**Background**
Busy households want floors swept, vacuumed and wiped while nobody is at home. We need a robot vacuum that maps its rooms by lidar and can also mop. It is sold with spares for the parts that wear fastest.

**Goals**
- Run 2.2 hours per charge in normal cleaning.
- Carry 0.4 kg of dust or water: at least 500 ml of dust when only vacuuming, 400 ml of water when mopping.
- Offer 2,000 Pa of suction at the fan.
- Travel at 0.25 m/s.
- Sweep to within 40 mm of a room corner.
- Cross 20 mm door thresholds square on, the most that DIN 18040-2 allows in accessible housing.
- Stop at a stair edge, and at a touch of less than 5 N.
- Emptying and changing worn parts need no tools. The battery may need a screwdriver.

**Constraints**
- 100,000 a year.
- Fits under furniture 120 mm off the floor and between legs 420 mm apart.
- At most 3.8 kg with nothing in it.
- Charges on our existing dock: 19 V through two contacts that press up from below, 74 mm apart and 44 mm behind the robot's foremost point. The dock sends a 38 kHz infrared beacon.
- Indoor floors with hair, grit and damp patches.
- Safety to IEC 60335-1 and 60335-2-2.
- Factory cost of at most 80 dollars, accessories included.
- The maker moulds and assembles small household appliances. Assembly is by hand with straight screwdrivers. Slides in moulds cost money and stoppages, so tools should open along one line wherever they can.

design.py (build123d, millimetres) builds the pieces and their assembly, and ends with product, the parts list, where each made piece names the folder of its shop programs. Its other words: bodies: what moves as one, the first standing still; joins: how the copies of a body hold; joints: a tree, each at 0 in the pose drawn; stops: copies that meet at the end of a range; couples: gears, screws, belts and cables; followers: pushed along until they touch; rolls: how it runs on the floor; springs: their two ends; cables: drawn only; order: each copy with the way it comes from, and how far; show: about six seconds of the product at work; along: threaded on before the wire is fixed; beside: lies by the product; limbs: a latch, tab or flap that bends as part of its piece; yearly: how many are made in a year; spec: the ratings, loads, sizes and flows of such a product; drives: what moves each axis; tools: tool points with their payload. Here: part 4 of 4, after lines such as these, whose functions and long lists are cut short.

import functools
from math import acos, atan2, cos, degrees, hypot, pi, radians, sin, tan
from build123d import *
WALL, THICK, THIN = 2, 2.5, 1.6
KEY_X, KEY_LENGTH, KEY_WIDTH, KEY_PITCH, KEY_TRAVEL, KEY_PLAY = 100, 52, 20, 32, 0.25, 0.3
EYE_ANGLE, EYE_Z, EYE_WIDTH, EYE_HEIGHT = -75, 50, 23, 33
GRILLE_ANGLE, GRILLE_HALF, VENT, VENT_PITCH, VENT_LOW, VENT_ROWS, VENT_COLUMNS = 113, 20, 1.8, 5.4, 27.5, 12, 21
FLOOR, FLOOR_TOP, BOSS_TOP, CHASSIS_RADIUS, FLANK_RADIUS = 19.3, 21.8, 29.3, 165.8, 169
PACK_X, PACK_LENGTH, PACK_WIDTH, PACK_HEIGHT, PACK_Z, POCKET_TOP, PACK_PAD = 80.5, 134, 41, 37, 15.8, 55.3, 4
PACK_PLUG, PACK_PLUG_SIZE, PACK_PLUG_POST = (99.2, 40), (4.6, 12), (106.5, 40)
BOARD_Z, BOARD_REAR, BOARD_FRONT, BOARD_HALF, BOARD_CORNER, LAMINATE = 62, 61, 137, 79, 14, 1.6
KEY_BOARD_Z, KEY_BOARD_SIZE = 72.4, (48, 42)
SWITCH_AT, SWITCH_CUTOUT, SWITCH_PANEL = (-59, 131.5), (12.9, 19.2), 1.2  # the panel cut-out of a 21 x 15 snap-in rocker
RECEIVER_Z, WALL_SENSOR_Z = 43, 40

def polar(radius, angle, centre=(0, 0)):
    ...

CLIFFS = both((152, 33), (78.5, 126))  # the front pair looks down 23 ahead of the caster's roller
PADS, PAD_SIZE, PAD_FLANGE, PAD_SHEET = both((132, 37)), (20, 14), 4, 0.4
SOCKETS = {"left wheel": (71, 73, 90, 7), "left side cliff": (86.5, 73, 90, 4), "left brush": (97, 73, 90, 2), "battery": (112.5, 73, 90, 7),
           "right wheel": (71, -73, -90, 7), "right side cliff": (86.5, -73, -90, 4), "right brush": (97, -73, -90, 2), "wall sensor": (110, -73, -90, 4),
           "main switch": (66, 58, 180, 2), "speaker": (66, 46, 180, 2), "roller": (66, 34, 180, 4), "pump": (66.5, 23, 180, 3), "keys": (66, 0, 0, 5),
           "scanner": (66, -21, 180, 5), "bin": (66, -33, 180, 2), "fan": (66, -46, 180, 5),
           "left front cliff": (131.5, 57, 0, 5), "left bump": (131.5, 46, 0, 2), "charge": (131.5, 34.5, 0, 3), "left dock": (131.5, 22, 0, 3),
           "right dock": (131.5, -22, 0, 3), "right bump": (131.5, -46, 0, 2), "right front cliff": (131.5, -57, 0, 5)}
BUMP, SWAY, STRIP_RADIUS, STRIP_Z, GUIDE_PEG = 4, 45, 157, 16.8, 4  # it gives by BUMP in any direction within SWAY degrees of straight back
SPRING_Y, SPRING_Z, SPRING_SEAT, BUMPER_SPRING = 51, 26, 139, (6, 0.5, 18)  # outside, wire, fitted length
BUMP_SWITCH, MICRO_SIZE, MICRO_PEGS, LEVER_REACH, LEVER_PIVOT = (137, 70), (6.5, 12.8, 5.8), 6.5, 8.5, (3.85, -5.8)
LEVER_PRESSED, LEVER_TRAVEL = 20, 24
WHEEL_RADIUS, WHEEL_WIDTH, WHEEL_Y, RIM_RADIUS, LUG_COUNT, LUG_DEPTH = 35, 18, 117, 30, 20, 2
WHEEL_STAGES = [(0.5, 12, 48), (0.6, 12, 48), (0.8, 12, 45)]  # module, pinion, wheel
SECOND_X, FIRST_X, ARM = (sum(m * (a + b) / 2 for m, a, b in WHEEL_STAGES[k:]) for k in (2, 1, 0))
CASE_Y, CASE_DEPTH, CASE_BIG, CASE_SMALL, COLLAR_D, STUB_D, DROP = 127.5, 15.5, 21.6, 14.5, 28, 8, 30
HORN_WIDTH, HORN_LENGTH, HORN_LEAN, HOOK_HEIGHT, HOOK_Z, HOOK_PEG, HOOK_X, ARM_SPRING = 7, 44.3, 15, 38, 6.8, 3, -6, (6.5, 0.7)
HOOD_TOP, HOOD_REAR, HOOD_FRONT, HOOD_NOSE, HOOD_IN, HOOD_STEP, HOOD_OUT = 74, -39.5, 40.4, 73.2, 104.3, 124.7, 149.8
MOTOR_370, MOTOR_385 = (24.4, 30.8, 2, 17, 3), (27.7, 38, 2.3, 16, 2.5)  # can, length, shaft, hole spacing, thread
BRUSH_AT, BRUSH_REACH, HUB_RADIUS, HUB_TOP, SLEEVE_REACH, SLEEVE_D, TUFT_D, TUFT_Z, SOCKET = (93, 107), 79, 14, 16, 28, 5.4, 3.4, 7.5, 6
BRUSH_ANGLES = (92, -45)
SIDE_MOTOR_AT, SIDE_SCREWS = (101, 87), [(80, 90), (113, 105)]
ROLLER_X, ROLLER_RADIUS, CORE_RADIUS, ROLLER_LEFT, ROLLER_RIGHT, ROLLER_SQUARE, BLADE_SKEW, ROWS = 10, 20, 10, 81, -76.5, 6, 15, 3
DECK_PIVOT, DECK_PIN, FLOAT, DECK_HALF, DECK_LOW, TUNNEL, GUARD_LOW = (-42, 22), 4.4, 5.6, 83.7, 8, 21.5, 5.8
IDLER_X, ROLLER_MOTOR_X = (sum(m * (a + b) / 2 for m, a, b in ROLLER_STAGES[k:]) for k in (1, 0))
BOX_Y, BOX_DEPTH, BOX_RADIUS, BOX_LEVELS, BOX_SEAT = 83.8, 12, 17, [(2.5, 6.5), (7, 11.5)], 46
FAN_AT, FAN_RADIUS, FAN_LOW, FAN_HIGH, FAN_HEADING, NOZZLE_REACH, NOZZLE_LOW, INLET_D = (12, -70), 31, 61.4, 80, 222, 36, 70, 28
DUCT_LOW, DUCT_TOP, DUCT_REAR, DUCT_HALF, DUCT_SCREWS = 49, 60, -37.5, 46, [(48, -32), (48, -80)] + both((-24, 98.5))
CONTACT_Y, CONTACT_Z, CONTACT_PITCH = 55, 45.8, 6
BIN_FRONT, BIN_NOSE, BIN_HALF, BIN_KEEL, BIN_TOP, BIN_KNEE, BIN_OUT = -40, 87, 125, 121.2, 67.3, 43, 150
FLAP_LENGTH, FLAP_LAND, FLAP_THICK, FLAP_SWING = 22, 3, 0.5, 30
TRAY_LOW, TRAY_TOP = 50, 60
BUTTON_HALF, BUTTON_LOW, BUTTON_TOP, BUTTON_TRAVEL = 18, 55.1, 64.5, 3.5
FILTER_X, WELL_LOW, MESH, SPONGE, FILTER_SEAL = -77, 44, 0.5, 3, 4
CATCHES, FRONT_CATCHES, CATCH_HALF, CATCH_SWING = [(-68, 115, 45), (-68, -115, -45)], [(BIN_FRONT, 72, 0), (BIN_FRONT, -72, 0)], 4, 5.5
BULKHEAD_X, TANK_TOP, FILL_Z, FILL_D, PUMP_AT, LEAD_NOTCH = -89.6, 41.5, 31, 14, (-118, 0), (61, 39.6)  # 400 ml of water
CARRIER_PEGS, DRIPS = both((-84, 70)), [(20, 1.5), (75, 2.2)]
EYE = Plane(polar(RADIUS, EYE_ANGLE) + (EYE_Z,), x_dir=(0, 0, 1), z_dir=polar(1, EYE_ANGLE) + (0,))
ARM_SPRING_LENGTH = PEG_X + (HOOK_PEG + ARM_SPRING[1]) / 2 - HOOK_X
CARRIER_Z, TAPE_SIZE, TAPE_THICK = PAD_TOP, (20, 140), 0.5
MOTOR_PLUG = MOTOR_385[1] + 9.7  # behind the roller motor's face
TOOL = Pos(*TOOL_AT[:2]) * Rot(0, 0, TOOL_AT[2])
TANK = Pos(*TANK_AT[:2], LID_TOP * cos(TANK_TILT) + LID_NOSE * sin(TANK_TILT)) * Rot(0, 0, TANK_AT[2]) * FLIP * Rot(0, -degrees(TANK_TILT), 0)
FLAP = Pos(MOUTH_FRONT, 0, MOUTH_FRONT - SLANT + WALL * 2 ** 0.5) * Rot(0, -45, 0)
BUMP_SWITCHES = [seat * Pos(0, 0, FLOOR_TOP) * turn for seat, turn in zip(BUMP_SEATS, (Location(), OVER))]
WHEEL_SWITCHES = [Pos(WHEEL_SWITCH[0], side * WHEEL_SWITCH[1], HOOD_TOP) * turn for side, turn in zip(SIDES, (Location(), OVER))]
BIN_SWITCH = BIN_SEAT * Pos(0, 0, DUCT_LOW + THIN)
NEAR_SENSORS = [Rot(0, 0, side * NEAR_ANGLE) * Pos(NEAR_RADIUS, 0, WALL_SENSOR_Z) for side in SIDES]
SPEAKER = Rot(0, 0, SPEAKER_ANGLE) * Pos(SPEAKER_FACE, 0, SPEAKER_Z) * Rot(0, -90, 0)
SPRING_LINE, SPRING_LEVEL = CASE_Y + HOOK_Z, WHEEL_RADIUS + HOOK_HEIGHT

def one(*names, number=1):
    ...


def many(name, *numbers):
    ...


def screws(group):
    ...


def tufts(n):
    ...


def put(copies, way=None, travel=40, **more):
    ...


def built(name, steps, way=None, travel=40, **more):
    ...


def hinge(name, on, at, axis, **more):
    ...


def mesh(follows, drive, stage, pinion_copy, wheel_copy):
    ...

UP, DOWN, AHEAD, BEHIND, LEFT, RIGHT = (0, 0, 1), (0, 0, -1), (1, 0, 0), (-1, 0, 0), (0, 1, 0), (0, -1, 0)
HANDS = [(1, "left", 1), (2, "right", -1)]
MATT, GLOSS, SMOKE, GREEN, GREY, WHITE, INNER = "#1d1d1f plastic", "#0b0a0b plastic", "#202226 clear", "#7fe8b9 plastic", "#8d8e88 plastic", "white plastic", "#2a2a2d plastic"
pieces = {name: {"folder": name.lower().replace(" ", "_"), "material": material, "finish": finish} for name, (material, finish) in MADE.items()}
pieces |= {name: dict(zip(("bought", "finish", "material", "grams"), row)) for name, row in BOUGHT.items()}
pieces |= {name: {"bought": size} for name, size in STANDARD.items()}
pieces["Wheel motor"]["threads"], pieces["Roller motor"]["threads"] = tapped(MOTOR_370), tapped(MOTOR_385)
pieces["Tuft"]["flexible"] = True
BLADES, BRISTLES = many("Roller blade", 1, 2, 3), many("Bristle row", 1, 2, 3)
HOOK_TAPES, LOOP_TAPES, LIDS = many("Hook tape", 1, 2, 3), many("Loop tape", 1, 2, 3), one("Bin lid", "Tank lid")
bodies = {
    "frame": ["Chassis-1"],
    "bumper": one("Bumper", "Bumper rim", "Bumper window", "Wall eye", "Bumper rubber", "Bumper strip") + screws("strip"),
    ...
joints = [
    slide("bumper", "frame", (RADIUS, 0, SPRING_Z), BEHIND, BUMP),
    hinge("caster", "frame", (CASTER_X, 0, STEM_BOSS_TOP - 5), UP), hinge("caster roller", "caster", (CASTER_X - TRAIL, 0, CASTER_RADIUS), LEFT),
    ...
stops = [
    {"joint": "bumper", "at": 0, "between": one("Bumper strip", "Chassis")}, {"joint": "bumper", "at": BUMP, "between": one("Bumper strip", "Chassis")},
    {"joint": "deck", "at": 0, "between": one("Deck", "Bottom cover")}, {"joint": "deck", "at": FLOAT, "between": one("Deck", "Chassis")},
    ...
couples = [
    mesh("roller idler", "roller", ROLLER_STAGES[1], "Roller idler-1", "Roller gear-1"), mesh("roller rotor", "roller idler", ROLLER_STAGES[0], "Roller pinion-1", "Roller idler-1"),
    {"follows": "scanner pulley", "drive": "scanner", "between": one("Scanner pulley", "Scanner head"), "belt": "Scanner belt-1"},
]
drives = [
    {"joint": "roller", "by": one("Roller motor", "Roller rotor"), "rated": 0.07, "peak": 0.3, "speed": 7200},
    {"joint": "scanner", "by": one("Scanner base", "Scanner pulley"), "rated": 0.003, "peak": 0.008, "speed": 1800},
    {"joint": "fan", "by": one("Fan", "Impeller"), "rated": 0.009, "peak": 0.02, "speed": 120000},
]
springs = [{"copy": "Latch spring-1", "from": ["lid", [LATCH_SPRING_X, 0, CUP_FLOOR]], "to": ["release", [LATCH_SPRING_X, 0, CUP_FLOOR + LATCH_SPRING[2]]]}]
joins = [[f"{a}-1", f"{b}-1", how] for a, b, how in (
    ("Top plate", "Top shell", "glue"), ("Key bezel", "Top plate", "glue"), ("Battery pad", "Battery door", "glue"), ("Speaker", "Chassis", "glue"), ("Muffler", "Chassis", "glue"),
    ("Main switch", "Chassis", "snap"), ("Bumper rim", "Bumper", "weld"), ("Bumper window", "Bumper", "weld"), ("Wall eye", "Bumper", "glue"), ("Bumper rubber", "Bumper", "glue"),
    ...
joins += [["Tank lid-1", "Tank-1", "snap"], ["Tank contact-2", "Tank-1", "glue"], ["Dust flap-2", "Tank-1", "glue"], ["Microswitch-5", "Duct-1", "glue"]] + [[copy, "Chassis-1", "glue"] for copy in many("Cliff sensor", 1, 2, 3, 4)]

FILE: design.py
joins += [[copy, "Mop carrier-1", "glue"] for copy in HOOK_TAPES] + [[copy, "Mop pad-1", "sew"] for copy in LOOP_TAPES]
joins += [[f"Latch cup-{n}", lid, "weld"] for n, lid in enumerate(LIDS, 1)] + [[pin, "Bin-1", "press"] for pin in many("Hinge pin", 1, 2)]
joins += [[*one("Pleats", "Filter frame", number=n), "glue"] for n in (1, 2, 3)] + [[tuft, f"Brush hub-{n}", "overmould"] for n in (1, 2, 3, 4) for tuft in tufts(n)]
joins += [[*one(seal, "Tray", number=n), "glue"] for seal in ("Tray seal", "Filter seal") for n in (1, 2)]
joins += [["Filter frame-1", "Filter seal-1", "rests"]]  # it lies in its well while the lid is open
joins += [[a, b, "rests"] for a, b in (
    ("Tray-2", "Tank lid-1"), ("Filter frame-3", "Tank lid-1"), ("Sponge-2", "Pleats-3"), ("Prefilter-2", "Sponge-2"), ("Latch spring-2", "Release button-2"))]
BRUSH_PARK = (BRUSH_ANGLES[0], -BRUSH_ANGLES[1])
wheel_steps, followers = [], [{"joint": "bin lever", "between": ["Switch lever-5", "Bin-1"], "toward": -1}]
for n, hand, side in HANDS:
    arm, wheel, out, inward = f"{hand} arm", f"{hand} wheel", (0, side, 0), (0, -side, 0)
    case, housing, post, drive = (f"{hand.title()} {part}-1" for part in ("gear case", "wheel housing", "brush post", "brush motor"))
    mine = lambda *names: one(*names, number=n)
    lift_switch = one("Microswitch", "Switch lever", number=n + 2)
    pins, motor_screws, cover_screws = many("Gear pin", 2 * n - 1, 2 * n), many("Wheel motor screw", 2 * n - 1, 2 * n), many("Small screw", *range(4 * n - 3, 4 * n + 1))
    bodies |= {arm: [case] + mine("Gear cover", "Wheel motor", "Wheel bearing outer") + pins + motor_screws + cover_screws,
               wheel: mine("Output gear", "Wheel hub", "Tyre", "Wheel bearing inner") + screws(wheel),
               f"{hand} second gear": mine("Second gear"), f"{hand} first gear": mine("First gear"), f"{hand} rotor": mine("Wheel rotor", "Wheel pinion"),
               f"{hand} brush": [post] + mine("Brush hub") + tufts(n), f"{hand} lever": mine("Switch lever"), f"{hand} lift lever": lift_switch[1:]}
    y = side * (CASE_Y + 7)
    joints += [hinge(arm, "frame", (ARM, y, WHEEL_RADIUS), RIGHT, range=[0, DROP], lifted=True, after={f"{hand} brush": BRUSH_PARK[n - 1]}), hinge(wheel, arm, (0, side * CASE_Y, WHEEL_RADIUS), LEFT),
               hinge(f"{hand} second gear", arm, (SECOND_X, y, WHEEL_RADIUS), LEFT), hinge(f"{hand} first gear", arm, (FIRST_X, y, WHEEL_RADIUS), LEFT),
               hinge(f"{hand} rotor", arm, (ARM, side * (CASE_Y - 15), WHEEL_RADIUS), LEFT), hinge(f"{hand} brush", "frame", (BRUSH_AT[0], side * BRUSH_AT[1], FLOOR_TOP), (0, 0, -side)),
               hinge(f"{hand} lever", "frame", (BUMP_SWITCHES[n - 1] * Pos(*LEVER_PIVOT, 3)).position, (0, 0, side), range=[0, LEVER_TRAVEL]),
               hinge(f"{hand} lift lever", "frame", (WHEEL_SWITCHES[n - 1] * Pos(*LEVER_PIVOT, 3)).position, (0, 0, side), range=[0, LEVER_TRAVEL])]
    followers += [{"joint": f"{hand} lever", "between": [f"Switch lever-{n}", "Bumper-1"], "toward": -1}, {"joint": f"{hand} lift lever", "between": [lift_switch[1], case], "toward": -1}]
    stops += [{"joint": arm, "at": at, "between": [case, housing]} for at in (0, DROP)]
    couples += [mesh(f"{hand} second gear", wheel, WHEEL_STAGES[2], *mine("Second gear", "Output gear")), mesh(f"{hand} first gear", f"{hand} second gear", WHEEL_STAGES[1], *mine("First gear", "Second gear")),
                mesh(f"{hand} rotor", f"{hand} first gear", WHEEL_STAGES[0], *mine("Wheel pinion", "First gear"))]
    drives += [{"joint": wheel, "by": mine("Wheel motor", "Wheel rotor"), "rated": 0.2, "peak": 0.8, "speed": 492}, {"joint": f"{hand} brush", "by": [drive, post], "rated": 0.04, "peak": 0.15, "speed": 900}]
    springs += [{"copy": f"Arm spring-{n}", "from": ["frame", [HOOK_X, side * SPRING_LINE, SPRING_LEVEL]], "to": [arm, [HOOK_X + ARM_SPRING_LENGTH, side * SPRING_LINE, SPRING_LEVEL]]},
                {"copy": f"Bumper spring-{n}", "from": ["frame", [SPRING_SEAT + 0.1, side * SPRING_Y, SPRING_Z]], "to": ["bumper", [SPRING_SEAT + 0.1 + BUMPER_SPRING[2], side * SPRING_Y, SPRING_Z]]}]
    joins += [  # the gear pins need none: they are shut in between blind holes of case and cover
        [*mine("Wheel bearing outer"), case, "press"], [*mine("Wheel bearing inner", "Output gear"), "press"], [*mine("Wheel pinion", "Wheel rotor"), "press"], [*mine("Tyre", "Wheel hub"), "overmould"],
        [lift_switch[0], housing, "glue"], [*mine("Microswitch"), "Chassis-1", "glue"], [*mine("Brush hub"), post, "snap"], [*mine("Tact switch"), "Key board-1", "solder"]]
    wheel_steps += built(arm, [
        put(case), put(mine("Wheel bearing inner", "Wheel bearing outer"), out, 25), put(pins, out, 20),
        put(mine("Wheel motor", "Wheel rotor"), inward, 20), put(motor_screws, out, 25), put(mine("Wheel pinion"), out, 20),
        put(mine("First gear"), out, 20), put(mine("Second gear"), out, 20), put(mine("Output gear"), out, 35), put(mine("Gear cover"), out, 15), put(cover_screws, out, 15),
        *built(wheel, [put(mine("Wheel hub")), put(mine("Tyre"), inward, 20)], inward, 20),  # the tyre is moulded onto its hub, not pushed on
        put(screws(wheel), inward, 20)], UP, 90)
    wheel_steps += [put(housing, UP, 70), put(lift_switch, UP, 10), put(mine("Arm spring"), UP, 15), put([drive, post], UP, 70)]


def brush_steps(n):
    return [put(tufts(n)), put(f"Brush hub-{n}", UP, 15)]  # the hub is moulded round the tufts, not put on


def filter_steps(n):
    return [put(f"Filter frame-{n}"), put(f"Pleats-{n}", FILTER_UPS[n - 1], 15)]


def container_steps(n, filter_number, up):
    mine = lambda name: f"{name}-{n}"
    down = tuple(-Vector(up))
    tray_steps = [put(mine("Tray")), put(mine("Tray seal"), down, 10), put(mine("Filter seal"), up, 20)]
    lid_steps = [put(LIDS[n - 1]), put(mine("Release button"), down, 20), put(mine("Latch spring"), down, 20), put(mine("Latch cup"), down, 20)]
    return [put(mine("Dust flap"), up, 45), *built(f"tray {n}", tray_steps, up, 30), put(mine("Prefilter"), up, 25), put(mine("Sponge"), up, 25), *built(f"filter {filter_number}", filter_steps(filter_number), up, 25),
            *built(f"lid {n}", lid_steps, up, 20)]


TANK_UP, TANK_DOWN, TANK_AHEAD = (tuple(way) for way in (Plane(TANK).z_dir, -Plane(TANK).z_dir, Plane(TANK).x_dir))
FILTER_UPS = [UP, UP, TANK_UP]
robot_steps = [
    put("Chassis-1"),
    *built("caster", [put("Caster fork-1"), put("Caster stem-1", DOWN, 45), put("Caster roller-1", DOWN, 25), put("Caster axle-1", LEFT, 35)], DOWN, 35), put("Caster clip-1", BEHIND, 6),
    put(many("Cliff sensor", 1, 2, 3, 4), UP, 60), put("Main switch-1", DOWN, 25), put("Speaker-1", UP, 60), put("Muffler-1", UP, 25),
    put(one("Microswitch", "Switch lever"), UP, 60), put(one("Microswitch", "Switch lever", number=2), UP, 60),
    *wheel_steps, put(screws("housings") + screws("side drives"), UP, 60),
    put(one("Wall sensor", "Battery socket") + many("Dock receiver", 1, 2) + many("Proximity sensor", 1, 2) + many("Charge contact", 1, 2), UP, 65), put(screws("sensors") + screws("socket"), UP, 45),
    *built("duct", [put("Duct-1"), put("Duct lid-1", UP, 10), put("Tank socket-1", DOWN, 10), put(one("Microswitch", "Switch lever", number=5), UP, 15),
                    put("Outlet gasket-1", BEHIND, 10), put("Fan gasket-1", UP, 10)], UP, 40), put(screws("duct"), UP, 40),
    put(many("Fan mount", 1, 2), UP, 20), put(one("Fan", "Impeller"), UP, 25), put(screws("fan"), UP, 30),
    put("Main board-1", UP, 25), put(screws("board"), UP, 30), *(put(f"Grille-{n}", (*polar(1, side * GRILLE_ANGLE), 0), 15) for n, _, side in HANDS),
    *built("top", [
        put("Top shell-1"), put("Turret cap-1", UP, 10), put(screws("turret"), DOWN, 30),
        *built("scanner", [put(one("Scanner base", "Scanner pulley")), put(one("Scanner bearing inner", "Scanner bearing outer"), UP, 15), put("Scanner head-1", UP, 15), put("Scanner belt-1", in_place="wound")], DOWN, 35),
        # the scanner comes built from its maker, with its belt stretched on
        put(screws("scanner"), DOWN, 30), put("Exhaust duct-1", DOWN, 20), put(screws("exhaust"), DOWN, 30),
        *built("key board", [put("Key board-1"), put(one("Tact switch", "Tact button"), UP, 10), put(one("Tact switch", "Tact button", number=2), UP, 10)], DOWN, 20), put(screws("keys"), DOWN, 30),
        put("Top plate-1", UP, 30), put("Key-1", UP, 15), put("Key bezel-1", UP, 10)], UP, 35),
    put(screws("top"), DOWN, 75), put(many("Bumper spring", 1, 2), AHEAD, 30),
    *built("bumper", [put("Bumper-1"), put("Bumper window-1", BEHIND, 20), put("Wall eye-1", tuple(EYE.z_dir), 15), put("Bumper rubber-1", AHEAD, 40), put("Bumper rim-1", UP, 10)], AHEAD, 190),
    put("Bumper strip-1", DOWN, 20), put(screws("strip"), DOWN, 25),
    *built("deck", [
        put("Deck-1"), put("Mouth gasket-1", (-1, 0, 1), 10),
        *built("roller drive", [
            put("Roller gear case-1"), put("Idler pin-1", LEFT, 20), *built("roller motor", [put(one("Roller motor", "Roller rotor")), put("Roller pinion-1", LEFT, 10)], RIGHT, 20),
            put(many("Roller motor screw", 1, 2), LEFT, 20), put("Roller idler-1", LEFT, 20), put("Roller gear-1", LEFT, 20), put("Roller gear cover-1", LEFT, 15), put(many("Small screw", 9, 10, 11, 12), LEFT, 15)], LEFT, 50),
        put(screws("gearbox"), UP, 40)], DOWN, 80),
    *built("cover", [put("Bottom cover-1"), put(many("Charging pad", 1, 2), UP, 15)], DOWN, 30), put(screws("cover"), DOWN, 25),
    put("Battery-1", DOWN, 50), *built("door", [put("Battery door-1"), put("Battery pad-1", UP, 10)], DOWN, 20), put(screws("door"), DOWN, 25),
    *built("roller", [put("Roller core-1"), put("Drive plug-1", LEFT, 15), put(BLADES + BRISTLES, RIGHT, 160), put("Roller plug-1", RIGHT, 15),
                      put(one("Roller bearing inner", "Roller bearing outer"), RIGHT, 10), put("Bearing cap-1", RIGHT, 10)], path=[[0, -4.3, 0], [0, 0, -45]]),
    *built("guard", [put("Guard-1"), put("Guard lip-1", DOWN, 10)], DOWN, 25),
    *built("left brush", brush_steps(1), DOWN, 20), *built("right brush", brush_steps(2), DOWN, 20),
]
order = [
    put("Bin-1"), *container_steps(1, 1, UP), put("Hinge pin-1", LEFT, 15), put("Hinge pin-2", RIGHT, 15),
    *built("robot", robot_steps, AHEAD, BIN_OUT, aside={"Release button-1": [0, 0, -BUTTON_TRAVEL]}),  # the hook's ramp presses the button down as bin and robot slide together
    *built("tank", [put("Tank-1"), put("Pump-1", TANK_UP, 60), put(many("Tank contact", 1, 2), TANK_AHEAD, 10), put("Tank cover-1", TANK_UP, 30), put("Tank plug-1", tuple(-Vector(TANK_AHEAD)), 15), *container_steps(2, 3, TANK_UP),
                    put("Mop carrier-1", TANK_DOWN, 15), put(HOOK_TAPES + LOOP_TAPES, TANK_DOWN, 10), put("Mop pad-1", TANK_DOWN, 10), put(one("Mop binding", "Mop seam", "Mop hem"), TANK_DOWN, 10)], UP, 110),
    *built("spare filter", filter_steps(2), UP, 30), *built("first spare brush", brush_steps(3), UP, 30), *built("second spare brush", brush_steps(4), UP, 30),
    *built("tool", [put("Tool handle-1"), put("Tool bristles-1", tuple(Plane(TOOL).x_dir), 10)], UP, 30),
]
beside = (one("Tank", "Tank lid", "Tank cover", "Tank plug", "Pump", "Tank contact", "Mop carrier", "Mop pad", "Mop binding", "Mop seam", "Mop hem", "Tool handle", "Tool bristles") + HOOK_TAPES + LOOP_TAPES
          + one("Tank contact", "Dust flap", "Latch cup", "Release button", "Latch spring", "Tray", "Tray seal", "Filter seal", "Prefilter", "Sponge", "Filter frame", "Pleats", number=2)
          + one("Filter frame", "Pleats", number=3) + many("Brush hub", 3, 4) + tufts(3) + tufts(4))
PLUG_TOP, LOOM, WIRE, RED, BLACK = BOARD_Z + LAMINATE + 6, 77, 1.1, "red plastic", "black plastic"
KEY_LEAD = KEY_BOARD_Z + LAMINATE + 1.7


def lead(d, finish, *corners, start="frame", end="frame"):
    """A lead along straight runs, bent round each corner."""
    corners = [Vector(c) for c in corners]
    ways = [(b - a).normalized() for a, b in zip(corners, corners[1:])]
    points = [(corners[0], ways[0])]
    for corner, before, after in zip(corners[1:], ways, ways[1:]):
        back = 3.25 * d * tan(radians(before.get_angle(after)) / 2)
        points += [(corner - before * back, before), (corner + after * back, after)]
    points.append((corners[-1], ways[-1]))
    owners = [start] + ["frame"] * (len(points) - 2) + [end]
    return {"d": d, "finish": finish, "through": [[owner, [round(v, 2) for v in at], [round(v, 3) for v in way]] for owner, (at, way) in zip(owners, points)]}


def loom(*corners, **ends):
    corners, wires = [Vector(c) for c in corners], []
    first, last = (corners[1] - corners[0]).normalized(), (corners[-1] - corners[-2]).normalized()
    for k, finish in enumerate((RED, WHITE, BLACK), -1):
        shift = Vector(0.8, -0.8, 0.6) * k
        way = [c + shift for c in corners]
        way[0], way[-1] = way[0] - first * shift.dot(first), way[-1] - last * shift.dot(last)
        wires.append(lead(1, finish, *way, **ends))
    return wires


def plug(name, along=0, height=LOOM):
    """A lead rises from its plug, so far along the row of pins."""
    x, y, way, _ = SOCKETS[name]
    x, y = (x + along, y) if way % 180 else (x, y + along)
    return (x, y, PLUG_TOP), (x, y, height)


def on_side(side, *corners):
    return [(x, side * y, z) for x, y, z in corners]


# Supply rails and harness
#   14.4 V, 3.2 A running, 8 A with every motor stalled: battery pack, three 3 A contacts a pole, 6 A fuse and a 35 A master transistor, which the main switch turns on.
#     Wheels, roller, side brushes, fan.
#   19 V, 1.5 A: the dock, through the two charging pads. A BQ24610 charges the pack at 1.38 A to 16.76 V, watches its thermistor, and wakes a flat pack with 0.28 A.
#   5 V, 1.5 A: TPS5430, fed by the pack or the dock. Scanner, pump, voice amplifier.
#   3.3 V: two AMS1117 from 5 V. 0.2 A for controller, gyroscope, sensors and keys; 0.4 A for the mapping computer and its radio.
# Drivers and inputs, each by the lead from the main board's socket of that name:
#   wheel motors: a DRV8870 each, limited to 0.7 A, which is 0.8 N m at the wheel; their Hall encoders and lift switches share the 7-pin plug.
#     A wheel that hangs in the last 5 degrees of its drop stops all drives.
#   roller motor (3 A stalled, two 3 A contacts a pole), side brush motors (0.4 A stalled): an AO3400A, a freewheel diode and a shunt each; a jam turns the motor off.
#   pump: an AO3400A; its winding tells the controller that the tank is in. Fan (2.3 A, 3 A contacts) and scanner: drivers of their own, set by a pulse width.
#   cliff and wall sensors: analogue inputs. Bumper switches, bin switch, proximity sensors, dock receivers, keys: digital inputs. Speaker: PAM8302.
#     A touch of the bumper stops the robot at once, except at a threshold marked on the map with nothing standing in the way.
#     After reversing or a turn on the spot it keeps to 0.11 m/s until the caster has swung round. It reverses only over floor already crossed.
cables = [
    # Both looms of the top have a loop, so that it lifts far enough to unplug them.
    *loom(*plug("keys"), (73, 26, LOOM), (127, 26, LOOM), (127, -26, LOOM), (70.5, -26, KEY_LEAD), (70.5, -13, KEY_LEAD), (KEY_X - KEY_BOARD_SIZE[0] / 2 + 0.5, -13, KEY_LEAD)),
    *loom(*plug("scanner"), (52, -21, LOOM), (52, -21, 64.5), (30, -28, 64.5), (-18, -28, 64.5), (-18, -18, 66.5), (21, -18, 66.5), (21, -8, 68)),
    *loom(*plug("fan"), (57, -70, LOOM), (FAN_AT[0] + FAN_RADIUS, FAN_AT[1], LOOM)),
    *loom(*plug("wall sensor"), (110, -98, LOOM), (60, -113, 76), (-21, -113, 76), (-21, -152.6, 72.5), (30, -153, 72.5), (*polar(161, EYE_ANGLE), 70), (*polar(161, EYE_ANGLE), 60)),
    lead(WIRE, RED, *plug("charge", 2.5), (141, 37, LOOM), (141, 37, 56), (*PADS[0], 45), (*PADS[0], BOSS_TOP + WALL)),
    lead(WIRE, BLACK, *plug("charge", -2.5), (141, 31, LOOM), (141, 31, 56), (128, 20, 52), (128, -26, 52), (*PADS[1], 42), (*PADS[1], BOSS_TOP + WALL)),
]
for k, d, finish in ((-1, 1.6, RED), (0, WIRE, WHITE), (1, 1.6, BLACK)):
    x, (near, far), high, low = PACK_PLUG[0] + 1.4 * k, (PACK_PLUG[1] + s * PACK_PLUG_SIZE[1] / 2 for s in (1, -1)), POCKET_TOP + 2.2, POCKET_TOP - 3.8
    cables += [lead(d, finish, *plug("battery", 5 * k), (112 + 3.5 * k, 84.5 - k, LOOM), (112 + 3.5 * k, 84.5 - k, 59), (x, 62, high), (x, near, high)),
               lead(d, finish, (x, -58, PACK_Z + 0.75 * PACK_HEIGHT), (x, -58, low), (x, far, low))]  # the pigtail lets the pack come out of its pocket
for k, finish in ((1, RED), (-1, BLACK)):
    tail = ROLLER_X + 2 * k, BOX_Y - MOTOR_PLUG, ROLLER_RADIUS + ROLLER_MOTOR_X
    bin_tag = (BIN_SWITCH * Pos(-4.6, 5 * k, 3.4)).position
    terminal, behind = (SPEAKER * Pos(9, 3 * k, 3.1)).position, tuple((SPEAKER * Pos(0, 3 * k, 15.5)).position)[:2]
    pad_y, notch_y = CONTACT_Y + k * CONTACT_PITCH / 2, LEAD_NOTCH[0] + 0.6 * k
    water = [TANK * Pos(*at) for at in ((BIN_FRONT - 0.2, pad_y, CONTACT_Z), (-44.5, pad_y, CONTACT_Z), (-49, notch_y, CONTACT_Z), (-74, notch_y, CONTACT_Z), (-83, notch_y, LEAD_NOTCH[1]),
                                        (PUMP_AT[0], notch_y, LEAD_NOTCH[1]), (PUMP_AT[0], notch_y, 20.5 + 3 * k), (PUMP_AT[0], 34, 20.5 + 3 * k))]
    cables += [
        lead(WIRE, finish, *plug("main switch", k), (54, 62 + k, LOOM), (46 + k, 116 + k, 76), (-50, 116 + k, 76), (SWITCH_AT[0], SWITCH_AT[1] + 3.5 * k, 76), (SWITCH_AT[0], SWITCH_AT[1] + 3.5 * k, FLOOR + 17)),
        lead(WIRE, finish, *plug("speaker", 1.25 * k), (50, 50 + k, LOOM), (42 + k, 111 + k, 76), (-44, 111 + k, 78), (*behind, 78), (*behind, terminal.Z), terminal),
        # The roller's lead lies in a loop of 140, so that its plug reaches the motor while the deck is outside the well.
        lead(1.4, finish, *plug("roller", 2.5 * k), (53, 35 + k, LOOM), (53, 35 + k, 52.5), (44, 17 + k, 52.5), (14, 17 + k, 52.5), (14, 18 + k, 62.3), (44 + k, 18 + k, 62.3), (44 + k, 29 + k, 60),
             (tail[0], 29 + k, tail[2]), tail, end="deck"),
        lead(WIRE, finish, *plug("bin", k), (54, -33 + k, LOOM), (54, -33 + k, 61.3), (40, -31 + k, 61.3), (-22, -31 + k, 61.3), (bin_tag.X + 0.7 * k, bin_tag.Y, 61.3), bin_tag),
        lead(WIRE, finish, *plug("pump", 1.5 * k), (54, 22 + k, LOOM), (54, 22 + k, 65), (-10, 26 + k, 65), (-17, pad_y, 64), (-17, pad_y, CONTACT_Z), (DUCT_REAR + 8, pad_y, CONTACT_Z)),
        lead(1, finish, *(at.position for at in water)),
    ]
for n, hand, side in HANDS:
    hall, near = (ARM + 9.2, CASE_Y - MOTOR_370[1] - 6), (NEAR_SENSORS[n - 1] * Pos(-1, 7.5 * side, 10)).position
    cables += [
        *loom(*plug(f"{hand} wheel", 0), *on_side(side, (65, 83.5, LOOM), (hall[0], 83.5, WHEEL_RADIUS), (*hall, WHEEL_RADIUS)), end=f"{hand} arm"),
        *loom(*plug(f"{hand} side cliff"), *on_side(side, (85, 104, LOOM), (*CLIFFS[2], 56), (*CLIFFS[2], 35))),
        *loom(*plug(f"{hand} front cliff", -2.5 * side), *on_side(side, (146, 50, LOOM), (146, 50, 62), (*CLIFFS[0], 50), (*CLIFFS[0], 35))),
        *loom(*plug(f"{hand} front cliff", 2.5 * side), (near.X, near.Y, 74), near),
        *loom(*plug(f"{hand} dock"), *on_side(side, (145, 16, LOOM), (145, 16, 62), (159.5, 9, 62), (159.5, 9, RECEIVER_Z + 11))),
    ]
    for k, finish in ((1, RED), (-1, BLACK)):
        tag = ARM, CASE_Y - MOTOR_370[1] - 4, WHEEL_RADIUS + k * (MOTOR_370[0] / 2 - 2.5)
        lift, bump = (tuple((switch * Pos(-5, 5 * k)).position)[:2] for switch in (WHEEL_SWITCHES[0], BUMP_SWITCHES[0]))
        cables += [
            lead(WIRE, finish, *plug(f"{hand} wheel", -5 + k), *on_side(side, (tag[0] + k, 85, LOOM), (tag[0] + k, 85, tag[2]), tag), end=f"{hand} arm"),
            lead(WIRE, finish, *plug(f"{hand} wheel", 5 + k), *on_side(side, (62 + k, 92, 78.8), (30 - k, 110, 78.8), (30 - k, lift[1] - 3, 78.8), (*lift, HOOD_TOP + 3.4))),
            lead(WIRE, finish, *plug(f"{hand} brush", 0.75 * k, 75), *on_side(side, *((SIDE_MOTOR_AT[0] + 8 * k, SIDE_MOTOR_AT[1], z) for z in (75, 56)))),
            lead(WIRE, finish, *plug(f"{hand} bump", side * k), *on_side(side, (141, 46 + k, LOOM), (141, 46 + k, 56), (*bump, 40), (*bump, FLOOR_TOP + 3.4))),
        ]
limbs = [{"name": "flap", "of": "Dust flap-1", "box": [[-FLAP_LENGTH - 1, -BIN_NOSE, -1], [0, BIN_NOSE, 2]], "at": list(FLAP.position), "axis": list(LEFT), "range": [0, FLAP_SWING]}]
limbs += [{"name": f"{hand} catch", "of": "Bin lid-1", "box": [[x - 5, y - 5, TRAY_LOW], [x + 5, y + 5, BIN_TOP - 0.1]], "at": [*polar(1.5, heading, (x, y)), BIN_TOP],
           "axis": [*polar(1, heading - 90), 0], "range": [0, CATCH_SWING], "after": {"bin": BIN_OUT}} for (_, hand, _), (x, y, heading) in zip(HANDS, CATCHES)]  # a pull on the lid cams them off their beads
product = {
    "name": "Lidar robot vacuum with mop module", "yearly": 100000,
    "pieces": pieces, "bodies": bodies, "joins": joins, "joints": joints, "stops": stops, "couples": couples, "followers": followers, "drives": drives, "springs": springs, "cables": cables,
    "limbs": limbs,
    "rolls": {"along": [1, 0, 0], "wheels": [["left wheel", "Tyre-1"], ["right wheel", "Tyre-2"], ["caster roller", "Caster roller-1"]]},
    "tools": [{"on": "Bin-1", "at": [-110, 0, 30], "payload_kg": 0.4}],
    "order": order, "beside": beside,
    "show": [
        {"move": {"scanner": 540, "fan": 1800}, "seconds": 1, "steady": True},
        {"move": {"roll": 260, "scanner": 1800, "fan": 7200, "roller": 2160, "left brush": 1080, "right brush": 1080}, "seconds": 2.6, "steady": True},
        {"move": {"bumper": BUMP, "deck": FLOAT / 2, "scanner": 2000, "fan": 7900, "roller": 2460, "left brush": 1230, "right brush": 1230}, "seconds": 0.4, "steady": True},
        {"move": {"roll": 0, "bumper": 0, "deck": 0, "caster": 180, "scanner": 3240, "fan": 12600, "roller": 4320, "left brush": 2160, "right brush": 2160}, "seconds": 2.4, "steady": True},
    ],
    "spec": {"grams": 3400, "volts": 14.4, "watts": 32, "run_hours": 2.2, "flows": [
        {"of": "air", "in": [-30, 0, 28], "out": [-130, 0, 30], "open": {"flap": FLAP_SWING}, "bore": 6},  # from the roller's tunnel into the bin
        {"of": "air", "in": [FILTER_X, 0, 64], "out": [-75, -142, 72], "bore": 5},  # from the filter through the fan to the muffler
        {"of": "water", "in": list((TANK * Pos(-140, -30, 25)).position), "out": list((TANK * Pos(PUMP_AT[0], DRIPS[1][0], CARRIER_Z + 1)).position), "bore": 2},  # from the tank through the pump to a drip hole
    ]},
}
